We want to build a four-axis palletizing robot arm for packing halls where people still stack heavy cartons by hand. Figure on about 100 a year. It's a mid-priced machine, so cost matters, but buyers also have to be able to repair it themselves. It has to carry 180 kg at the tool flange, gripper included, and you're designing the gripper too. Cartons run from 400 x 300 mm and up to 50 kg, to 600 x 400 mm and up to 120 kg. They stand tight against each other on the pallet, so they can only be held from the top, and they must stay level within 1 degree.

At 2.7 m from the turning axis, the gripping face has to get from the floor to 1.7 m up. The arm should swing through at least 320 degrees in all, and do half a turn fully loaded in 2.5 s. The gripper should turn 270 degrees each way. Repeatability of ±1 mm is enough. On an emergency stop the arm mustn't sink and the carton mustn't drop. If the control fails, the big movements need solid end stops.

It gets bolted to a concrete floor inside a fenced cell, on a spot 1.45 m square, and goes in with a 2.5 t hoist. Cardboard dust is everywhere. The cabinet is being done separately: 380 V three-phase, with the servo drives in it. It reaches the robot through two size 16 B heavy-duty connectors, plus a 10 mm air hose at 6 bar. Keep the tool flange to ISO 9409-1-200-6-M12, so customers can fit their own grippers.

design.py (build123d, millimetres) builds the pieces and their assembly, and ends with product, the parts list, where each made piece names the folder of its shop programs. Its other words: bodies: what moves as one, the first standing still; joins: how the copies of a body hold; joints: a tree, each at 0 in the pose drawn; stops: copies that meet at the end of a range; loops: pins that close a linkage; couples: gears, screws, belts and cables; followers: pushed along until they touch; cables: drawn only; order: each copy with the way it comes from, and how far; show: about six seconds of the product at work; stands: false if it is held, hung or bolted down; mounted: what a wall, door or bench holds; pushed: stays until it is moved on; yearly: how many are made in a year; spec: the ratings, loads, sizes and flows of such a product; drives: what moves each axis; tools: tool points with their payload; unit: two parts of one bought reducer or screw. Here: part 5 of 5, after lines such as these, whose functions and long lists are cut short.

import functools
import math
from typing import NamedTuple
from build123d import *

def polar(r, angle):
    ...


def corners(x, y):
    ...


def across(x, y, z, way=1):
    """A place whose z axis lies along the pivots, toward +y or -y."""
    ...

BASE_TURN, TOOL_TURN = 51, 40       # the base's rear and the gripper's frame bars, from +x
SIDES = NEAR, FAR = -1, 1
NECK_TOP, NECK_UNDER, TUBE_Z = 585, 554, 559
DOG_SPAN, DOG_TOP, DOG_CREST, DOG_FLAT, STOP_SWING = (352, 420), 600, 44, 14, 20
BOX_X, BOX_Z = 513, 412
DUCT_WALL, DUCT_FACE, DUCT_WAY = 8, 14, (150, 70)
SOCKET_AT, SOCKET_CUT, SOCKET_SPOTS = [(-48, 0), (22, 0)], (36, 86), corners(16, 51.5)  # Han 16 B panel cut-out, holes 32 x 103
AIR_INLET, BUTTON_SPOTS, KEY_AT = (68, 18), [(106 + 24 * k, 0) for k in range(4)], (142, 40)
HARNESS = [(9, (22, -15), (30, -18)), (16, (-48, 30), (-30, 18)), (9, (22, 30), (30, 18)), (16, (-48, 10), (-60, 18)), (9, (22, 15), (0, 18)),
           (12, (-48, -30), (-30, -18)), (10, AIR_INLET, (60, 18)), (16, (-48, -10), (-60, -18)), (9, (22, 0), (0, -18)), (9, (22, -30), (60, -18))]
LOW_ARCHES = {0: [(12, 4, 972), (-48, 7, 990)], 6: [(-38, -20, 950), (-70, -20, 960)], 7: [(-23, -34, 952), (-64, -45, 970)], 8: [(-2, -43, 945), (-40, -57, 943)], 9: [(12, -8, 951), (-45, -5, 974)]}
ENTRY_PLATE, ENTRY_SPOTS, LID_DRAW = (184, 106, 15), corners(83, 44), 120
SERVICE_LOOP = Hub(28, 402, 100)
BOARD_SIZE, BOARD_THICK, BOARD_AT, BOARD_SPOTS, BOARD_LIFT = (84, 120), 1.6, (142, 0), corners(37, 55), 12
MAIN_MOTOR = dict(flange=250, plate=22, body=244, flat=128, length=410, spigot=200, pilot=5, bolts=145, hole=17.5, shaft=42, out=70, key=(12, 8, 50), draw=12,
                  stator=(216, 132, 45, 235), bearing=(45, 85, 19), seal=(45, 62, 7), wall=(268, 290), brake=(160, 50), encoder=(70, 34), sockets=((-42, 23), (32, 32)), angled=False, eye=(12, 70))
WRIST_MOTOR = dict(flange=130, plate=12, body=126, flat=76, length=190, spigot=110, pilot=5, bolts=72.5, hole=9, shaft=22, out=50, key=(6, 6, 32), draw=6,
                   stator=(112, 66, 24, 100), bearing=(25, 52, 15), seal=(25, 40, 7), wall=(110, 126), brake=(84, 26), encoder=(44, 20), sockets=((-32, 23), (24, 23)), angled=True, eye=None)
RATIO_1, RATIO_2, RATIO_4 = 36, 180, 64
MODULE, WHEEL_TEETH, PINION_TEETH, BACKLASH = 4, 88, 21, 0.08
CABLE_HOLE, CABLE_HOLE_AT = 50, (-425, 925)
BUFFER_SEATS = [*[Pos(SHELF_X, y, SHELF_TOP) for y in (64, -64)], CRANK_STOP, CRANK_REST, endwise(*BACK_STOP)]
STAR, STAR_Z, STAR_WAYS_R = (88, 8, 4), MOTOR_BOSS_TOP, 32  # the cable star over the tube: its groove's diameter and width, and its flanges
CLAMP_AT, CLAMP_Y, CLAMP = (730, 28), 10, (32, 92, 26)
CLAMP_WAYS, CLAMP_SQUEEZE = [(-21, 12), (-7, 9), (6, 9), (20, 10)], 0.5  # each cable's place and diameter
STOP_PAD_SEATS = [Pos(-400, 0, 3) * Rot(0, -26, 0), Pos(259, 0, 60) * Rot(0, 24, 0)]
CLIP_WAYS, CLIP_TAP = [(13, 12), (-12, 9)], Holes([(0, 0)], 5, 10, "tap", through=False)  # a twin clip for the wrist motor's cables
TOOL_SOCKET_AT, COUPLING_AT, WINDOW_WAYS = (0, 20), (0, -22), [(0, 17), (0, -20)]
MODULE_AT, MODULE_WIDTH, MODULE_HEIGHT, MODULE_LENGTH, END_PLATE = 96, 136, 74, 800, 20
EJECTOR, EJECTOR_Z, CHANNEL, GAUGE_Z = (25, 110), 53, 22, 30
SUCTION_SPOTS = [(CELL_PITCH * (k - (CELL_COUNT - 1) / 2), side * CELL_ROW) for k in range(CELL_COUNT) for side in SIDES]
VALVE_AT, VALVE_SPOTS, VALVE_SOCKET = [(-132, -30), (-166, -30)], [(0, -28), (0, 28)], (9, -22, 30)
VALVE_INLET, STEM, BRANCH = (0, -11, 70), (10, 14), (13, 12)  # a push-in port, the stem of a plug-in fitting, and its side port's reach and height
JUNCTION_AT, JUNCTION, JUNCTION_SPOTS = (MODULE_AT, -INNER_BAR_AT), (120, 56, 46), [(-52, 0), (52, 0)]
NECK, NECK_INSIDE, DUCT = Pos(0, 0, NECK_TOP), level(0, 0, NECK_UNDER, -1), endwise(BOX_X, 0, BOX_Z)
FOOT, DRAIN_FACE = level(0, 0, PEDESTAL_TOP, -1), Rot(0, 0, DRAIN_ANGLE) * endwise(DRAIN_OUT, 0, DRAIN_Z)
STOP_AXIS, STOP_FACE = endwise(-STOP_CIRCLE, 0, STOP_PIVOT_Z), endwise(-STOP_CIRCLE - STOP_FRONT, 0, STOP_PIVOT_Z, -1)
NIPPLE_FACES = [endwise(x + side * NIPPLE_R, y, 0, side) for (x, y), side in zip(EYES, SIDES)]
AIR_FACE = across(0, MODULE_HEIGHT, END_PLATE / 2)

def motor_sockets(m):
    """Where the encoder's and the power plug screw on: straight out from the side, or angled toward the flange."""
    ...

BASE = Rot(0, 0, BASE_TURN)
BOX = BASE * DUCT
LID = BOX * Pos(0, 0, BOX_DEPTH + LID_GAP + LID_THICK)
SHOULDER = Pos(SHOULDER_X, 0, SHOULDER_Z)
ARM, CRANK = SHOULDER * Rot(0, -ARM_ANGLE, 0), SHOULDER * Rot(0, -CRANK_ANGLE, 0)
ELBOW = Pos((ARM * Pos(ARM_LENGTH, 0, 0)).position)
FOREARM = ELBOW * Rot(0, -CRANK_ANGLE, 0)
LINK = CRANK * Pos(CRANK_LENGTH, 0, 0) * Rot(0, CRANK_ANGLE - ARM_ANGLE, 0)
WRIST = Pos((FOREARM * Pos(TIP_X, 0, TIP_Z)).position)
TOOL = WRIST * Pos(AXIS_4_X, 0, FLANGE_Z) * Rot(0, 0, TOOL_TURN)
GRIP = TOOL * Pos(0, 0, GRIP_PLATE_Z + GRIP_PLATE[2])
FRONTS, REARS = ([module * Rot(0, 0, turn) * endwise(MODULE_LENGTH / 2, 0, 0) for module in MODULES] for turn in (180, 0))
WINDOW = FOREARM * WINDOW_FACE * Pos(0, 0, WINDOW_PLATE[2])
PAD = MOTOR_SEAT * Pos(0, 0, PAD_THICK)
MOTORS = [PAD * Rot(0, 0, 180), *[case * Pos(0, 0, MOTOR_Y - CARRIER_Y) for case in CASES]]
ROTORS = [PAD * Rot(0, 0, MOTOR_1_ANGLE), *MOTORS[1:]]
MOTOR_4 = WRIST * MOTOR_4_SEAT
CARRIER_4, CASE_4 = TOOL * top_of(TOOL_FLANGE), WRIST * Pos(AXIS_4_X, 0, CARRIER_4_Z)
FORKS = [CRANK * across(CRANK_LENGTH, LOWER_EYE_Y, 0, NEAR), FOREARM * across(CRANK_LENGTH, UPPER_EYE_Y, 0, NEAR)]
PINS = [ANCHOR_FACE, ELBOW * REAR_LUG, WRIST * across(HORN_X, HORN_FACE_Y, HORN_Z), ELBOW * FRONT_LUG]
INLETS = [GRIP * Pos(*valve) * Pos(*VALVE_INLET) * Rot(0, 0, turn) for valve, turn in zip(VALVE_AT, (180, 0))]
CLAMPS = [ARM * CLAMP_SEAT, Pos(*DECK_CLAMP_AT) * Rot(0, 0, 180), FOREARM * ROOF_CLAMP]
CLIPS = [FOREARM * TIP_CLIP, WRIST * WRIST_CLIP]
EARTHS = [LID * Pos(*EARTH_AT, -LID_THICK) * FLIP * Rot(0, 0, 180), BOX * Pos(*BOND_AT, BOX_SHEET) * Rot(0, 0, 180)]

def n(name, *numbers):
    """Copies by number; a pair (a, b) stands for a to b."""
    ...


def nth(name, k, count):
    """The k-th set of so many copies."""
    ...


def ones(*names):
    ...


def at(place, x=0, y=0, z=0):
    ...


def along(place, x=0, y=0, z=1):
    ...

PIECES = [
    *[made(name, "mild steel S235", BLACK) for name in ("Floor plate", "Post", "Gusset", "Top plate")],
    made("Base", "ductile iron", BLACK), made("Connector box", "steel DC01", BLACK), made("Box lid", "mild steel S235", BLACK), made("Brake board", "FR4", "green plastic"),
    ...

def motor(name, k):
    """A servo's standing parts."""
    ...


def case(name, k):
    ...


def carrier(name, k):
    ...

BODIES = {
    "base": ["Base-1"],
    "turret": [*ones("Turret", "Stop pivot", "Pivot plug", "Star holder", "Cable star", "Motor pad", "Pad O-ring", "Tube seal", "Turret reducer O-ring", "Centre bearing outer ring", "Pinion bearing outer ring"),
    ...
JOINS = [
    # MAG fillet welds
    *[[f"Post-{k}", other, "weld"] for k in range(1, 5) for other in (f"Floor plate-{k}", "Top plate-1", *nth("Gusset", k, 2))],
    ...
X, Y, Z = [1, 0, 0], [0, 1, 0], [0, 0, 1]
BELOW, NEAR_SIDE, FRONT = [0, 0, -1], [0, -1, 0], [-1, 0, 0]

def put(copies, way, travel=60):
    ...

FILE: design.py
def group(name, first, *steps):
    return {"group": name, "steps": [{"put": [first] if isinstance(first, str) else first}, *steps]}


def from_both_sides(name, count=1, travel=60):
    return [put(nth(name, 1, count), NEAR_SIDE, travel), put(nth(name, 2, count), Y, travel)]


def servo(name, k, rotor, gear, screw, *washer):
    """A servo with its O-ring and gear, built on the bench."""
    out = along(rotor, z=-1)
    return group(f"{name} {k}", [*motor(name, k), f"{name} rotor-{k}", f"{name} key-{k}"], put(f"{name} O-ring-{k}", out, 90),
                 put(gear, out, 90), *[put(copy, out) for copy in washer], put(screw, out, 130))


def shoulder_drive(k, way):
    return [put([*case("Shoulder reducer", k), *carrier("Shoulder reducer", k)], way, 200), put(nth("Carrier screw", k, 12), way, 170), put(f"Shoulder reducer O-ring-{k}", way), put(f"Motor plate-{k}", way),
            put(nth("Ring washer", k, 16), way), put(nth("Ring screw", k, 16), way, 90), put(nth("Grease plug", k + 1, 3), way),
            servo("Main motor", k + 1, ROTORS[k], f"Shoulder reducer input gear-{k}", f"Shoulder gear screw-{k}"),
            put(f"@Main motor {k + 1}", way, 140), put(nth("Main motor screw", k + 1, 4), way), put([f"Encoder plug-{k + 1}", f"Power plug-{k + 1}"], BELOW, 20)]


def rod_pin_steps(k):
    way, back = along(PINS[k - 1]), along(PINS[k - 1], z=-1)
    drawn = {1: [put("Anchor pin screw-1", back, 80)], 2: [put("Rear pin washer-1", back), put("Rear pin screw-1", back)]}
    return [put(f"Rod pin-{k}", way), *(drawn.get(k) or [put(f"Rod disc-{k - 2}", back, 20), put(nth("Rod disc screw", k - 2, 4), back, 25)])]


def rod_eye_steps(k):
    way, back = along(PINS[k - 1]), along(PINS[k - 1], z=-1)
    return [put(f"Rod cup-{2 * k - 1}", back, 40), put(f"Rod cup-{2 * k}", way, 40), put(f"Rod cone-{2 * k - 1}", back, 40), put(f"Rod seal-{k}", back, 20)]


def rod_nut_steps(k):
    way = along(PINS[k - 1])
    return [put(f"Rod spacer-{k}", way, 40), put(f"Rod cone-{2 * k}", way, 40), put(f"Rod tab washer-{k}", way, 20), put(f"Rod nut-{k}", way, 20),
            group(f"rod cap {k}", f"Rod cap-{k}", put(f"Rod O-ring-{k}", along(PINS[k - 1], z=-1), 10)), put(f"@rod cap {k}", way, 20), put(nth("Rod cap screw", k, 4), way, 20)]


def clamp_steps(k, travel):
    way = along(CLAMPS[k - 1])
    return [put(copies, way, travel) for copies in (f"Cable clamp-{k}", nth("Clamp washer", k, 2), nth("Clamp screw", k, 2))]


def module_steps(k):
    front, rear = along(FRONTS[k - 1]), along(REARS[k - 1])
    return group(f"module {k}", f"Module body-{k}", put(f"Ejector-{k}", front, 120), put(f"Plug ring-{k}", Z), put(f"Module plug-{k}", Z),
                 put(f"End gasket-{k}", front), put(f"Front plate-{k}", front), put(nth("End plate screw", k, 6), front), put(f"End gasket-{k + 2}", rear), put(f"Rear plate-{k}", rear),
                 put(nth("End plate screw", k + 2, 6), rear), put(f"Vacuum switch-{k}", front), put(f"Air fitting-{k}", Z), put(f"Silencer-{k}", rear),
                 put(nth("Check valve", k, len(SUCTION_SPOTS)), BELOW, 20), put(f"Foam pad-{k}", BELOW))


REAR, INWARD = along(BOX), along(BOX, z=-1)
ORDER = [
    group("pedestal", n("Floor plate", (1, 4)), put(n("Post", (1, 4)), Z), put(n("Gusset", (1, 8)), Z), put("Top plate-1", Z), put(ones("Base dowel", "Diamond pin"), Z)),
    {"put": ["@pedestal"]}, put(n("Anchor stud", (1, 8)), Z, 100), put(n("Anchor washer", (1, 8)), Z, 80), put(n("Anchor nut", (1, 8)), Z, 80),
    group("centre gear", "Turret reducer centre gear-1", put("Centre wheel-1", Z, 90), put(n("Wheel screw", (1, 8)), Z),
          *[put([f"Centre bearing outer ring-{k}", f"Centre bearing inner ring-{k}"], way) for k, way in ((1, Z), (2, BELOW))]),
    group("turret reducer", [*case("Turret reducer", 1), *carrier("Turret reducer", 1)[:3]], put("Tube O-ring-1", BELOW),
          put(["@centre gear", *n("Turret reducer crankshaft", (1, 3))], Z, 150), put("Turret reducer O-ring-1", Z, 180)),
    group("turret", "Turret-1", put("Tube seal-1", BELOW, 220), put("@turret reducer", BELOW, 250), put(n("Skirt screw", (1, 16)), BELOW, 130), put("Stop pin-1", BELOW, 170), put("Stop pivot-1", FRONT, 110),
          put("Pivot plug-1", FRONT)),
    group("column", "Base-1", put(ones("Cable tube", "Neck dowel"), Z), put("@turret", Z, 350), put(n("Neck screw", (1, 12)), BELOW, 80), put("Grease plug-1", along(BASE * DRAIN_FACE), 20)),
    put("@column", Z, 100), *[{"put": n(name, k + 1, k + 5), "path": [[0, 0, 90], along(BASE, x, y, 0)]} for name in ("Base washer", "Base screw") for k, (x, y) in enumerate(corners(300, 300))],
    *[put(f"Buffer-{k}", along(seat), 30) for k, seat in enumerate(BUFFER_SEATS, 1)], put([*n("Grease plug", 2, 3), *ones("Pad dowel", "Pad diamond pin", "Tube guard")], Z, 30), *from_both_sides("Grommet"),
    group("star", "Star holder-1", put("Cable star-1", Z, 30)), put("@star", Z), put(n("Star screw", 1, 2), Z), *clamp_steps(2, 60),
    group("motor pad", "Motor pad-1", put("Pad O-ring-1", BELOW, 10)), put("@motor pad", Z), put(n("Pad screw", (1, 6)), Z),
    group("crank", "Crank-1", put(ones("Crank bearing outer ring", "Crank bearing inner ring"), Y), put("Hub dowel-2", NEAR_SIDE)),
    group("arms", "Lower arm-1", *clamp_steps(1, 180), put("Hub dowel-1", Y), put("@crank", NEAR_SIDE, 160)),
    put("@arms", Z, 600), *shoulder_drive(1, Y), *shoulder_drive(2, NEAR_SIDE),
    group("forearm", "Forearm-1", *from_both_sides("Spacer seal"), *from_both_sides("Elbow cup"), put("Window plate-1", NEAR_SIDE), put(n("Window screw", (1, 4)), NEAR_SIDE),
          put(ones("Tool connector", "Air coupling"), NEAR_SIDE), put(n("Connector screw", (1, 4)), NEAR_SIDE), *clamp_steps(3, 200), *[put(f"{name}-1", along(CLIPS[0])) for name in ("Twin clip", "Clip screw")],
          *[put(copies, along(FOREARM * seat, z=-1), 120) for k, seat in enumerate(STOP_PAD_SEATS, 1) for copies in (f"Stop pad-{k}", nth("Stop pad screw", k, 2))]),
    put("@forearm", Z, 300), *from_both_sides("Elbow shim", travel=80), *from_both_sides("Elbow spacer", travel=80), *from_both_sides("Elbow cone"), put("Elbow shaft-1", NEAR_SIDE, 450), put("Elbow sleeve-1", Y, 150),
    *[group(f"elbow ring {k}", f"Elbow ring-{k}", put(f"Elbow seal-{k}", way, 20)) for k, way in ((1, NEAR_SIDE), (2, Y))],
    put("@elbow ring 1", NEAR_SIDE), put("@elbow ring 2", Y, 150), *from_both_sides("Elbow ring screw", 8),
    group("triangle", "Triangle-1", *from_both_sides("Triangle cup"), put("Triangle cone-1", NEAR_SIDE), put("Elbow seal-3", NEAR_SIDE), *rod_pin_steps(2), *rod_pin_steps(4)),
    group("upper rod", "Upper rod-1", *rod_eye_steps(3), *rod_eye_steps(4)),
    group("lower rod", "Lower rod-1", *rod_eye_steps(1), *rod_eye_steps(2)),
    group("push link", "Push link-1", *[put(n(f"Link {name}", 2, 4), Y, 50) for name in ("cup", "cone", "seal", "spacer")],
          put(n("Link ring", 1, 2), NEAR_SIDE, 50), *[put(n(f"Link {name}", 1, 3), NEAR_SIDE, 50) for name in ("cup", "cone", "seal", "spacer")],
          *[put(f"Grease nipple-{k}", along(LINK * face), 20) for k, face in enumerate(NIPPLE_FACES, 1)]),
    put("@push link", along(CRANK, 1, 0, 0), 250), put(n("Link pin", 1, 2), NEAR_SIDE, 130), put(n("Link disc", 1, 2), Y, 20), put(n("Link disc screw", (1, 8)), Y, 30),
    put(n("Link cap", 1, 2), NEAR_SIDE), put(n("Link cap screw", (1, 12)), NEAR_SIDE),
    group("pinion", "Pinion-1", put(ones("Pinion bearing outer ring", "Pinion bearing inner ring"), Z, 110)),
    servo("Main motor", 1, ROTORS[0], "@pinion", "Pinion screw-1", "Pinion washer-1"), put("@Main motor 1", Z, 220), put(nth("Main motor screw", 1, 4), Z, 500), put(ones("Encoder plug", "Power plug"), Y, 20),
    servo("Wrist motor", 1, MOTOR_4, "Wrist reducer input gear-1", "Wrist gear screw-1"),
    group("wrist reducer", [*case("Wrist reducer", 1), *carrier("Wrist reducer", 1)], put("Wrist reducer O-ring-1", Z), put("Grease plug-12", BELOW)),
    group("tool flange", "Tool flange-1", put("Flange dowel-1", Z), put("Adapter dowel-1", BELOW)),
    group("wrist", "Wrist housing-1", *from_both_sides("Wrist seal"), *from_both_sides("Wrist cup"), put("@wrist reducer", BELOW), put(n("Wrist case screw", (1, 16)), BELOW),
          put([*n("Grease plug", 10, 11), "Twin clip-2"], Z, 100), put("Clip screw-2", Z), put("@Wrist motor 1", Z, 200), put(n("Wrist motor screw", (1, 4)), Z), put(n("Wrist motor plug", 1, 2), BELOW, 14), put("@tool flange", BELOW), put(n("Flange screw", (1, 9)), BELOW, 80), *rod_pin_steps(3)),
    put("@wrist", FRONT, 250), *from_both_sides("Wrist shim", travel=80), *from_both_sides("Wrist spacer", travel=80), *from_both_sides("Wrist cone"),
    put("Wrist shaft-1", NEAR_SIDE, 310), put("Wrist tab washer-1", Y), put("Wrist nut-1", Y),
    *[group(f"wrist cap {k}", f"Wrist cap-{k}", put(f"Wrist O-ring-{k}", way, 10)) for k, way in ((1, Y), (2, NEAR_SIDE))],
    put("@wrist cap 1", NEAR_SIDE), put("@wrist cap 2", Y), *from_both_sides("Wrist cap screw", 16),
    put("@upper rod", Y, 120), put("@triangle", Y, 160), put("Triangle spacer-1", Y, 80), put("Triangle cone-2", Y), put("Elbow tab washer-1", Y), put("Elbow nut-1", Y),
    group("triangle cap", "Triangle cap-1", put("Triangle O-ring-1", NEAR_SIDE, 10)), put("@triangle cap", Y), put(n("Triangle cap screw", (1, 6)), Y),
    *rod_pin_steps(1), put("@lower rod", Y, 90), *[step for k in (1, 2, 3, 4) for step in rod_nut_steps(k)],
    group("box", "Connector box-1", put(n("Board standoff", (1, 4)), INWARD, 20), put("Brake board-1", REAR, 110), put(n("Board screw", (1, 4)), REAR, 110)),
    group("lid", "Box lid-1", put(n("Panel socket", 1, 2), REAR), put(n("Socket screw", (1, 8)), REAR), put(ones("Air inlet", "Earth screw"), REAR), put("Air inlet nut-1", INWARD),
          put("Key switch-1", REAR), put(ones("Key switch nut", "Lid gasket"), INWARD),
          put(n("Release button", (1, 4)), REAR), put(n("Button nut", (1, 4)), INWARD), *[put(f"Earth {name}-1", INWARD) for name in ("lock washer", "lug", "nut")],
          put(n("Entry pillar", (1, 4)), INWARD), put(n("Entry screw", (1, 4)), REAR), put("Entry plate-1", INWARD), put(n("Entry screw", (5, 8)), INWARD)),
    put("@box", REAR), put(n("Lid pillar", (1, 4)), REAR, 130),
    *[put(f"Earth {name}-2", REAR, 110) for name in ("lock washer", "lug", "screw")], put("@lid", REAR, LID_DRAW), put(n("Lid screw", (1, 4)), REAR),
    put("Gripper adapter-1", BELOW), put(n("Adapter screw", (1, 6)), BELOW),
    group("frame", "Gripper plate-1", put(n("Frame bar", 1, 2), BELOW), put(n("Frame bar screw", (1, 8)), BELOW, 80), put("Cross bar-1", along(TOOL, NEAR, 0, 0)), put(n("Frame bar", 3, 4), Z, 70),
          put("Cross bar-2", along(TOOL, FAR, 0, 0)), *[put(nth("Cross bar screw", k, 4), along(TOOL, side, 0, 0), 90) for k, side in ((1, NEAR), (2, FAR))],
          put([*n("Valve", 1, 2), "Junction box-1"], Z), put(n("Valve screw", (1, 6)), Z), put(ones("Air tee", "Air elbow"), Z)),
    put("@frame", BELOW, 120), put(n("Gripper plate screw", (1, 6)), BELOW, 90),
    module_steps(1), module_steps(2), put("@module 1", BELOW), put("@module 2", BELOW), put(n("Module screw", (1, 8)), Z, 90),
]


def cable(d, finish, *legs):
    """A cable through legs (body, place, points); at each point it follows the circle through that point and its two neighbours."""
    spots = [(body, Vector(at(place, *point))) for body, place, *points in legs for point in points]
    chords = [b[1] - a[1] for a, b in zip(spots, spots[1:])]
    ways = [way.normalized() for way in (chords[0], *[a / a.dot(a) + b / b.dot(b) for a, b in zip(chords, chords[1:])], chords[-1])]
    return {"d": d, "finish": finish, "through": [[body, [round(v, 1) for v in spot], [round(v, 3) for v in way]] for (body, spot), way in zip(spots, ways)]}


def riser(k):
    """Line k from the lid through the entry plate, round its service loop in the base, and up the tube to the star. 1.2 m of it is free to twist; it lies untwisted with axis 1 at mid-range."""
    _, inlet, (lane, high) = HARNESS[k]
    u, v = polar(STAR_WAYS_R, 36 * k - BASE_TURN / 2)
    x, y = polar(STAR_WAYS_R, 36 * k)
    loop = [(SERVICE_LOOP.x + a, v, SERVICE_LOOP.z + b) for a, b in (polar(SERVICE_LOOP.r - u, angle) for angle in (270, 230, 190, 150))]
    return [("base", LID, (*inlet, -14), (*inlet, -22)), ("base", BOX, (lane, high, ENTRY_PLATE[2] + 6), (lane, high, -DUCT_FACE)),
            ("base", BASE, (400, lane, BOX_Z + high), (340 + high / 2, lane, 390 + high), (250 + high / 2, lane, 318 + high), (160, (v + 3 * lane) / 4, 302 + (u + 3 * high) / 4),
             *loop, (0.9 * u - 10, v, NECK_UNDER - 42 - 0.4 * u), (u, v, NECK_UNDER), (u, v, NECK_TOP)),
            ("turret", Pos(), (x, y, STAR_Z - 40), (x, y, STAR_Z), (x, y, STAR_Z + 28))]


def into(plug):
    return (plug, (0, 0, 95), (0, 0, 62))


def shoulder_cable(k, slot, which):
    side, shift = (FAR, NEAR)[k - 1], (-10, 7)[which]
    x, z = CABLE_HOLE_AT[0] + shift, CABLE_HOLE_AT[1]
    plug = MOTORS[k] * motor_sockets(MAIN_MOTOR)[which]
    px, py, pz = at(plug, z=62)
    arch = LOW_ARCHES.get(slot, [(-45 + 2 * shift, side * (62 + shift), 990)])
    return cable(HARNESS[slot][0], "black rubber", *riser(slot), ("turret", Pos(), *arch, (-160, side * (72 + shift), 935), (-265, side * (74 + shift), 912), (x + 60, side * (130 + 2 * shift), z - 12), (x, side * 225, z), (x, side * 310, z),
                                                        ((x + px) / 2, side * 470, z + 30), (px, py - side * 70, pz - 85)), ("turret", *into(plug)))


def turret_cable(slot, which):
    plug = MOTORS[0] * motor_sockets(MAIN_MOTOR)[which]
    px, py, pz = at(plug, z=95)
    return cable(HARNESS[slot][0], "black rubber", *riser(slot), ("turret", Pos(), (22 - 14 * which, 85, 1000), (34, 170 - 10 * which, 1005 + 25 * which), (38, 300, 1020 + 25 * which), (px - 30, py + 45, pz - 130)), ("turret", *into(plug)))


def arm_run(slot, way):
    """From the deck's clamp in a bight for axis 2 into the lower arm's hub, through its clamp, over the elbow to the forearm's clamp, and on along the forearm.
    A bight in the arm and a bow under the forearm's hump pay out as the elbow opens."""
    stack, d = CLAMP_WAYS[way]
    lane, high = -stack, (d - CLAMP_SQUEEZE) / 2
    y, z = CLAMP_Y + CLAMP[2] - high, CLAMP_AT[1] + stack
    return [*riser(slot), ("turret", Pos(), *LOW_ARCHES.get(slot, [(-60, lane, 985)]), (-115, lane, 945)), ("turret", CLAMPS[1], (-30, stack, high + 1), (0, stack, high), (30, stack, high)),
            ("turret", Pos(), (-275, lane, 895), (-350, lane, 862), (-412, lane, 890), (-425, lane, 948), (-402, lane, 996)),
            ("lower arm", ARM, (-190, lane, 22), (-100, lane, 0), (200, lane, z), (CLAMP_AT[0] - 200, y, z), (CLAMP_AT[0] - 30, y, z), (CLAMP_AT[0] + 30, y, z),
             (840, (y + lane) / 2, z - 30), (915, lane, -50), (980, lane, -52), (1030, lane, -5), (1075, lane, 46), (1135, lane, 72), (1200, lane, 86)),
            ("forearm", FOREARM, (-52, lane, 70), (-8, lane, 108), (2, lane, 160), (-36, lane, 196), (-85, lane, 199)), ("forearm", CLAMPS[2], (30, stack, high + 1), (0, stack, high), (-30, stack, high + 1)),
            ("forearm", FOREARM, (-330, lane, 160), (-500, lane, 75), (-790, lane, 10))]


def wrist_cable(slot, way, which):
    plug = MOTOR_4 * motor_sockets(WRIST_MOTOR)[which]
    px, py, pz = at(WRIST.inverse() * plug, z=62)
    lane, d = CLIP_WAYS[way]
    clip = [(x, lane, d / 2 + 2) for x in (14, 0, -14)]
    return cable(d, "black rubber", *arm_run(slot, way), ("forearm", FOREARM, (-1120, lane + 8, -15), (-1225, lane, 0)), ("forearm", CLIPS[0], *clip),
                 ("wrist", WRIST, (-75, lane, 62), (-135, lane, 15), (-130, lane - 8, -60), (-135 - lane, lane - 18, -104)), ("wrist", CLIPS[1], *clip),
                 ("wrist", WRIST, (px + 35, py - 18 + 10 * which, -128)), ("wrist", plug, (0, 0, 85), (0, 0, 62)))


def bight(x, side):
    """The slack of a lead from the socket at x to the board, along the box's upper or lower wall."""
    turn = [(x - 90 + u, side * 70, 36 + v) for u, v in (polar(26, angle) for angle in range(90, 271, 45))]
    return [(x - 14, side * 50, 66), (x - 45, side * 66, 60), *turn, (x - 60, side * 70, 11), (60, side * 68, 24)]


def coil(ahead):
    """The twin coil of hose and tool lead beside the wrist, which pays out for the turns of axis 4: four drawn-out turns, then six close ones."""
    points = []
    for k in range(61):
        turns = k / 6
        run = 62 * min(turns, 4) + 26 * max(turns - 4, 0) + ahead
        points.append(at(Pos(70, -200, -18) * Rot(0, -22 - run / 28, 0) * Pos(-run, 0, 0) * Rot(-60 * k, 0, 0), 0, 0, 30))
    return points


# Rails, from the cabinet (not drawn) through the two panel sockets:
#   motor power, 380 V three-phase from four servo drives: axes 1 to 3 take 26 A, 56 A at their peak torque, on 4 x 6 mm2; axis 4 takes 5 A, 14 A at peak, on 4 x 1.5 mm2;
#     a peak lasts under a second, and the panel socket bears 40 A without a pause
#   24 V, 5.3 A: four brakes (1.3 A each, axis 4 0.8 A), each fed by its drive or, while the key switch on the lid is held over and its own button is pressed,
#     from the board's 7.5 A fuse; the cabinet reads the key's contact back and won't run while it is closed. A 39 V clamp closes each brake in about 0.05 s;
#     valves and vacuum switches through the tool lead
#   5 V, 1 A: four absolute encoders, each on its own screened cable; the board's 3.6 V cell, behind a diode and a resistor, keeps their turn counts
#   earth: the power socket's two earth terminals go to a screw in the lid and one in the base; each motor cable has its earth core
#   air, 6 bar: inlet, blue hose, coupling, coiled hose, tee, two valves (open at rest, so suction holds through a stop), two ejectors
# The motor cables' brake cores and the encoder cables' backup cores branch off to the board behind the sockets; they are drawn as one lead from each socket
# Each motor's thermal protector reaches its drive through the encoder cable; the drives' breakers are in the cabinet.
# The stop button and the gate switch act on the cabinet's safety relay: the drives slow down, their feed to the brakes is cut, and then their power (stop category 1).
POWER, SIGNAL = SOCKET_AT
BOARD = BOX * Pos(*BOARD_AT, BOARD_LIFT + BOARD_THICK)
CABLES = [
    turret_cable(1, 1), turret_cable(2, 0), shoulder_cable(1, 3, 1), shoulder_cable(1, 4, 0), shoulder_cable(2, 7, 1), shoulder_cable(2, 8, 0), wrist_cable(5, 0, 1), wrist_cable(0, 1, 0),
    cable(CLAMP_WAYS[2][1], "grey rubber", *arm_run(9, 2), ("forearm", FOREARM, (-980, -20, -8)), ("forearm", WINDOW * Pos(*WINDOW_WAYS[0]), (10, 0, -35), (0, 0, 0))),
    cable(CLAMP_WAYS[3][1], "#18a8e0 plastic", *arm_run(6, 3), ("forearm", FOREARM, (-930, -50, 18)), ("forearm", WINDOW * Pos(*WINDOW_WAYS[1]), (70, 18, -42), (8, 0, -30), (0, 0, 0))),
    cable(10, "black rubber", ("forearm", WINDOW * Pos(*COUPLING_AT), (-47, 0, 20), (-70, 0, 30)), ("wrist", WRIST, *coil(0)), ("tool", INLETS[0], (30, 16, 105), (2, 1, 60), (0, 0, BRANCH[1] + 22))),
    cable(8, "black rubber", ("forearm", WINDOW * Pos(*TOOL_SOCKET_AT), (-47, 0, 20), (-75, -8, 40)), ("wrist", WRIST, *coil(10)),
          ("tool", TOOL, (-170, -138, 13), (-203, -123, -54), (-183, -165, -92), (-99, -243, -96), (-5, -275, -88), (91, -235, -50)), ("tool", GRIP * Pos(*JUNCTION_AT), (25, -12, 72), (25, 0, JUNCTION[2]))),
    cable(10, "black rubber", *[("tool", inlet, (BRANCH[0], 0, BRANCH[1])) for inlet in INLETS]),
    *[cable(8, "black rubber", ("tool", GRIP * Pos(*valve), (0, 11, 70), (-6, 11, 95)), ("tool", GRIP, *way), ("tool", front * AIR_FACE, (0, 0, 70), (0, 0, 21)))
      for valve, front, way in zip(VALVE_AT[::-1], FRONTS, ([(-190, -90, 135), (-140, -290, 105)], [(-160, -75, 140), (-70, -200, 120), (60, -350, 70)]))],
    *[cable(5, "black rubber", ("tool", GRIP * Pos(*JUNCTION_AT), (-60, 10 * k, 20), (-90, 10 * k, 15)), ("tool", GRIP, (-70, -112 + 8 * k, 10), (valve[0] + 16, valve[1] - 62, 24)),
            ("tool", GRIP * Pos(*valve) * across(*VALVE_SOCKET, NEAR), (0, 0, 20), (0, 0, 8))) for k, valve in enumerate(VALVE_AT[::-1])],
    *[cable(5, "black rubber", ("tool", GRIP * Pos(*JUNCTION_AT), (u, -28, 20), (u, -55, 14)), ("tool", front, (20, 152, -120), (20, 150, -25), (20, 105, 26), (20, GAUGE_Z + 30, END_PLATE + 6))) for u, front in zip((-40, 40), FRONTS)],
    cable(7, "grey rubber", ("base", LID, (SIGNAL[0], 38, -14), (SIGNAL[0] - 1, 39, -20)), ("base", BOX, *bight(SIGNAL[0], FAR)), ("base", BOARD, (-42, 58, 19), (-20, 48, 12))),
    cable(7, "grey rubber", ("base", LID, (POWER[0], -38, -14), (POWER[0] - 1, -39, -20)), ("base", BOX, *bight(POWER[0], NEAR)), ("base", BOARD, (-42, -58, 19), (-20, -48, 12))),
    *[cable(4, "grey rubber", ("base", BOARD, (5 * k - 7.5, 9, 8), (5 * k - 7.5, 6, 14), (6 * k - 9, -12, 26)),
            ("base", LID * Pos(*spot), *[(0, u - 62, v - 52) for u, v in (polar(15, angle) for angle in range(270, 89, -45))], (0, -20, -42), (0, -2, -29), (0, 0, -23)))
      for k, spot in enumerate(BUTTON_SPOTS)],
    cable(5, "grey rubber", ("base", BOARD, (-24, 4, 12), (-25, 7, 22), (-30, 28, 34), (-18, 66, 36), (24, 72, 36), (44, 46, 36)),
          ("base", LID * Pos(*KEY_AT), (22, -14, -56), (2, -2, -44), (0, 0, -35))),
    *[cable(4, "green plastic", ("base", earth, (-18, 0, 3.3), (-28, 0, 8)), ("base", BOX, *way), ("base", LID, (POWER[0] - 16, y, -30), (POWER[0] - 9, y, -14)))
      for earth, y, way in zip(EARTHS, (-38, 38), ([(-90, -30, 76)], [(-112, 12, 20), (-128, -24, 28), (-168, -24, 36), (-182, 16, 44), (-150, 44, 54), (-92, 30, 66)]))],
]


def hinge(name, on, moves, place, axis=Y, **more):
    return {"name": name, "type": "hinge", "on": on, "moves": moves, "at": at(place), "axis": axis, **more}


# Joint values count from the pose as drawn. Axis 2 is positive forward, axis 3 positive when the forearm goes down.
# The ranges of axes 2 and 3 depend on each other: the controller keeps the lower arm 30 to 155 degrees ahead of the crank, so axis 2 less axis 3
# stays within -50 and +75, and it keeps the gripper off the arm. Each is listed with its whole range, the other standing where it allows most
# A degree or two beyond each limit of axes 1 to 3, and of the fold, lies a stop. Resting on theirs, the loaded links press the polyurethane with 4 MPa at most.
# The robot works in a fenced cell with a gate switch; its links have no guards of their own, and the fence is left out
product = {
    "name": "Four-axis palletizing robot",
    "yearly": 100,
    "pieces": {name: entry for piece in PIECES for name, entry in piece.items()},
    "bodies": BODIES,
    "joins": JOINS,
    "joints": [
        hinge("axis 1", "base", "turret", NECK, Z, range=[BASE_TURN - 180, BASE_TURN + 180]),
        hinge("axis 2", "turret", "lower arm", SHOULDER, NEAR_SIDE, range=[-44, 100], after={"axis 3": 16}),
        hinge("axis 3", "turret", "crank", SHOULDER, NEAR_SIDE, range=[-30, 105], after={"axis 2": 50}),
        hinge("elbow", "lower arm", "forearm", ELBOW),
        hinge("push link", "crank", "push link", FORKS[0]),
        hinge("triangle", "lower arm", "triangle", ELBOW),
        hinge("lower rod", "turret", "lower rod", PINS[0]),
        hinge("wrist pivot", "forearm", "wrist", WRIST),
        hinge("upper rod", "triangle", "upper rod", PINS[3]),
        hinge("axis 4", "wrist", "tool", CASE_4, Z, range=[-360, 360]),
        hinge("stop pin", "turret", "stop pin", STOP_AXIS, X, range=[-STOP_SWING, STOP_SWING], holds_by="load"),
        hinge("centre gear", "turret", "centre gear", NECK, Z),
        hinge("rotor 1", "turret", "rotor 1", PAD, Z),
        hinge("rotor 2", "turret", "rotor 2", ROTORS[1], NEAR_SIDE),
        hinge("rotor 3", "turret", "rotor 3", ROTORS[2], NEAR_SIDE),
        hinge("rotor 4", "wrist", "rotor 4", MOTOR_4, Z),
    ],
    "stops": [{"joint": "stop pin", "at": side * STOP_SWING, "between": ["Stop pin-1", "Turret-1"]} for side in SIDES],
    "followers": [{"joint": "stop pin", "between": ["Stop pin-1", "Base-1"], "pushed": True}],
    "loops": [{"between": ["push link", "forearm"], "at": at(FORKS[1]), "axis": Y},
              {"between": ["lower rod", "triangle"], "at": at(PINS[1]), "axis": Y},
              {"between": ["upper rod", "wrist"], "at": at(PINS[2]), "axis": Y}],
    "couples": [
        {"follows": "centre gear", "drive": "axis 1", "ratio": -RATIO_1, "between": ["Turret reducer centre gear-1", "Turret reducer crankshaft-1"], "unit": True},
        {"follows": "rotor 1", "drive": "centre gear", "ratio": -WHEEL_TEETH / PINION_TEETH, "between": ["Pinion-1", "Centre wheel-1"]},
        {"follows": "rotor 2", "drive": "axis 2", "ratio": RATIO_2, "between": ["Shoulder reducer input gear-1", "Shoulder reducer crankshaft-1"], "unit": True},
        {"follows": "rotor 3", "drive": "axis 3", "ratio": RATIO_2, "between": ["Shoulder reducer input gear-2", "Shoulder reducer crankshaft-4"], "unit": True},
        {"follows": "rotor 4", "drive": "axis 4", "ratio": RATIO_4, "between": ["Wrist reducer input gear-1", "Wrist reducer crankshaft-1"], "unit": True},
    ],
    # Rated torque: the motor's times the ratio at 80% efficiency, or the reducer's rating where that is less.
    # With 180 kg at the flange, gripper included, and the arms within their limits, weight asks about 6,300 N m of axis 2 and 3,600 of axis 3; the rest of the peak speeds them up.
    "drives": [
        {"joint": "axis 1", "by": ["Main motor stator-1", "Main motor rotor-1"], "rated": 4900, "peak": 12000, "speed": 119, "brake": True},
        {"joint": "axis 2", "by": ["Main motor stator-2", "Main motor rotor-2"], "rated": 6500, "peak": 15000, "speed": 100, "brake": True},
        {"joint": "axis 3", "by": ["Main motor stator-3", "Main motor rotor-3"], "rated": 6500, "peak": 15000, "speed": 100, "brake": True},
        {"joint": "axis 4", "by": ["Wrist motor stator-1", "Wrist motor rotor-1"], "rated": 500, "peak": 1400, "speed": 280, "brake": True},
    ],
    "tools": [{"on": "Tool flange-1", "at": at(TOOL), "payload_kg": 180}],
    "cables": CABLES,
    "order": ORDER,
    "show": [
        {"move": {"axis 2": 45, "axis 3": 48}, "seconds": 1.2},
        {"move": {"axis 2": 10, "axis 3": 5}, "seconds": 1},
        {"move": {"axis 1": 185, "axis 4": -95}, "seconds": 1.8},
        {"move": {"axis 2": 72, "axis 3": 42}, "seconds": 1.2},
        {"move": {"axis 2": 15, "axis 3": -10}, "seconds": 1},
        {"move": {"axis 1": 0, "axis 2": 0, "axis 3": 0, "axis 4": 0}, "seconds": 1.8},
    ],
    "stands": False,
    "mounted": n("Floor plate", (1, 4)) + n("Anchor stud", (1, 8)),
    "spec": {"grams": 1643000, "mates": [["Tool flange-1", "PCD 200"]], "loads": [{"on": "Tool flange-1", "newtons": 1770, "way": BELOW, "at": at(TOOL)}],
             "flows": [{"of": "air", "bar": 6, "in": at(front * AIR_FACE, z=15), "out": at(rear, 0, EJECTOR_Z, END_PLATE + 10), "bore": 5} for front, rear in zip(FRONTS, REARS)]},
}
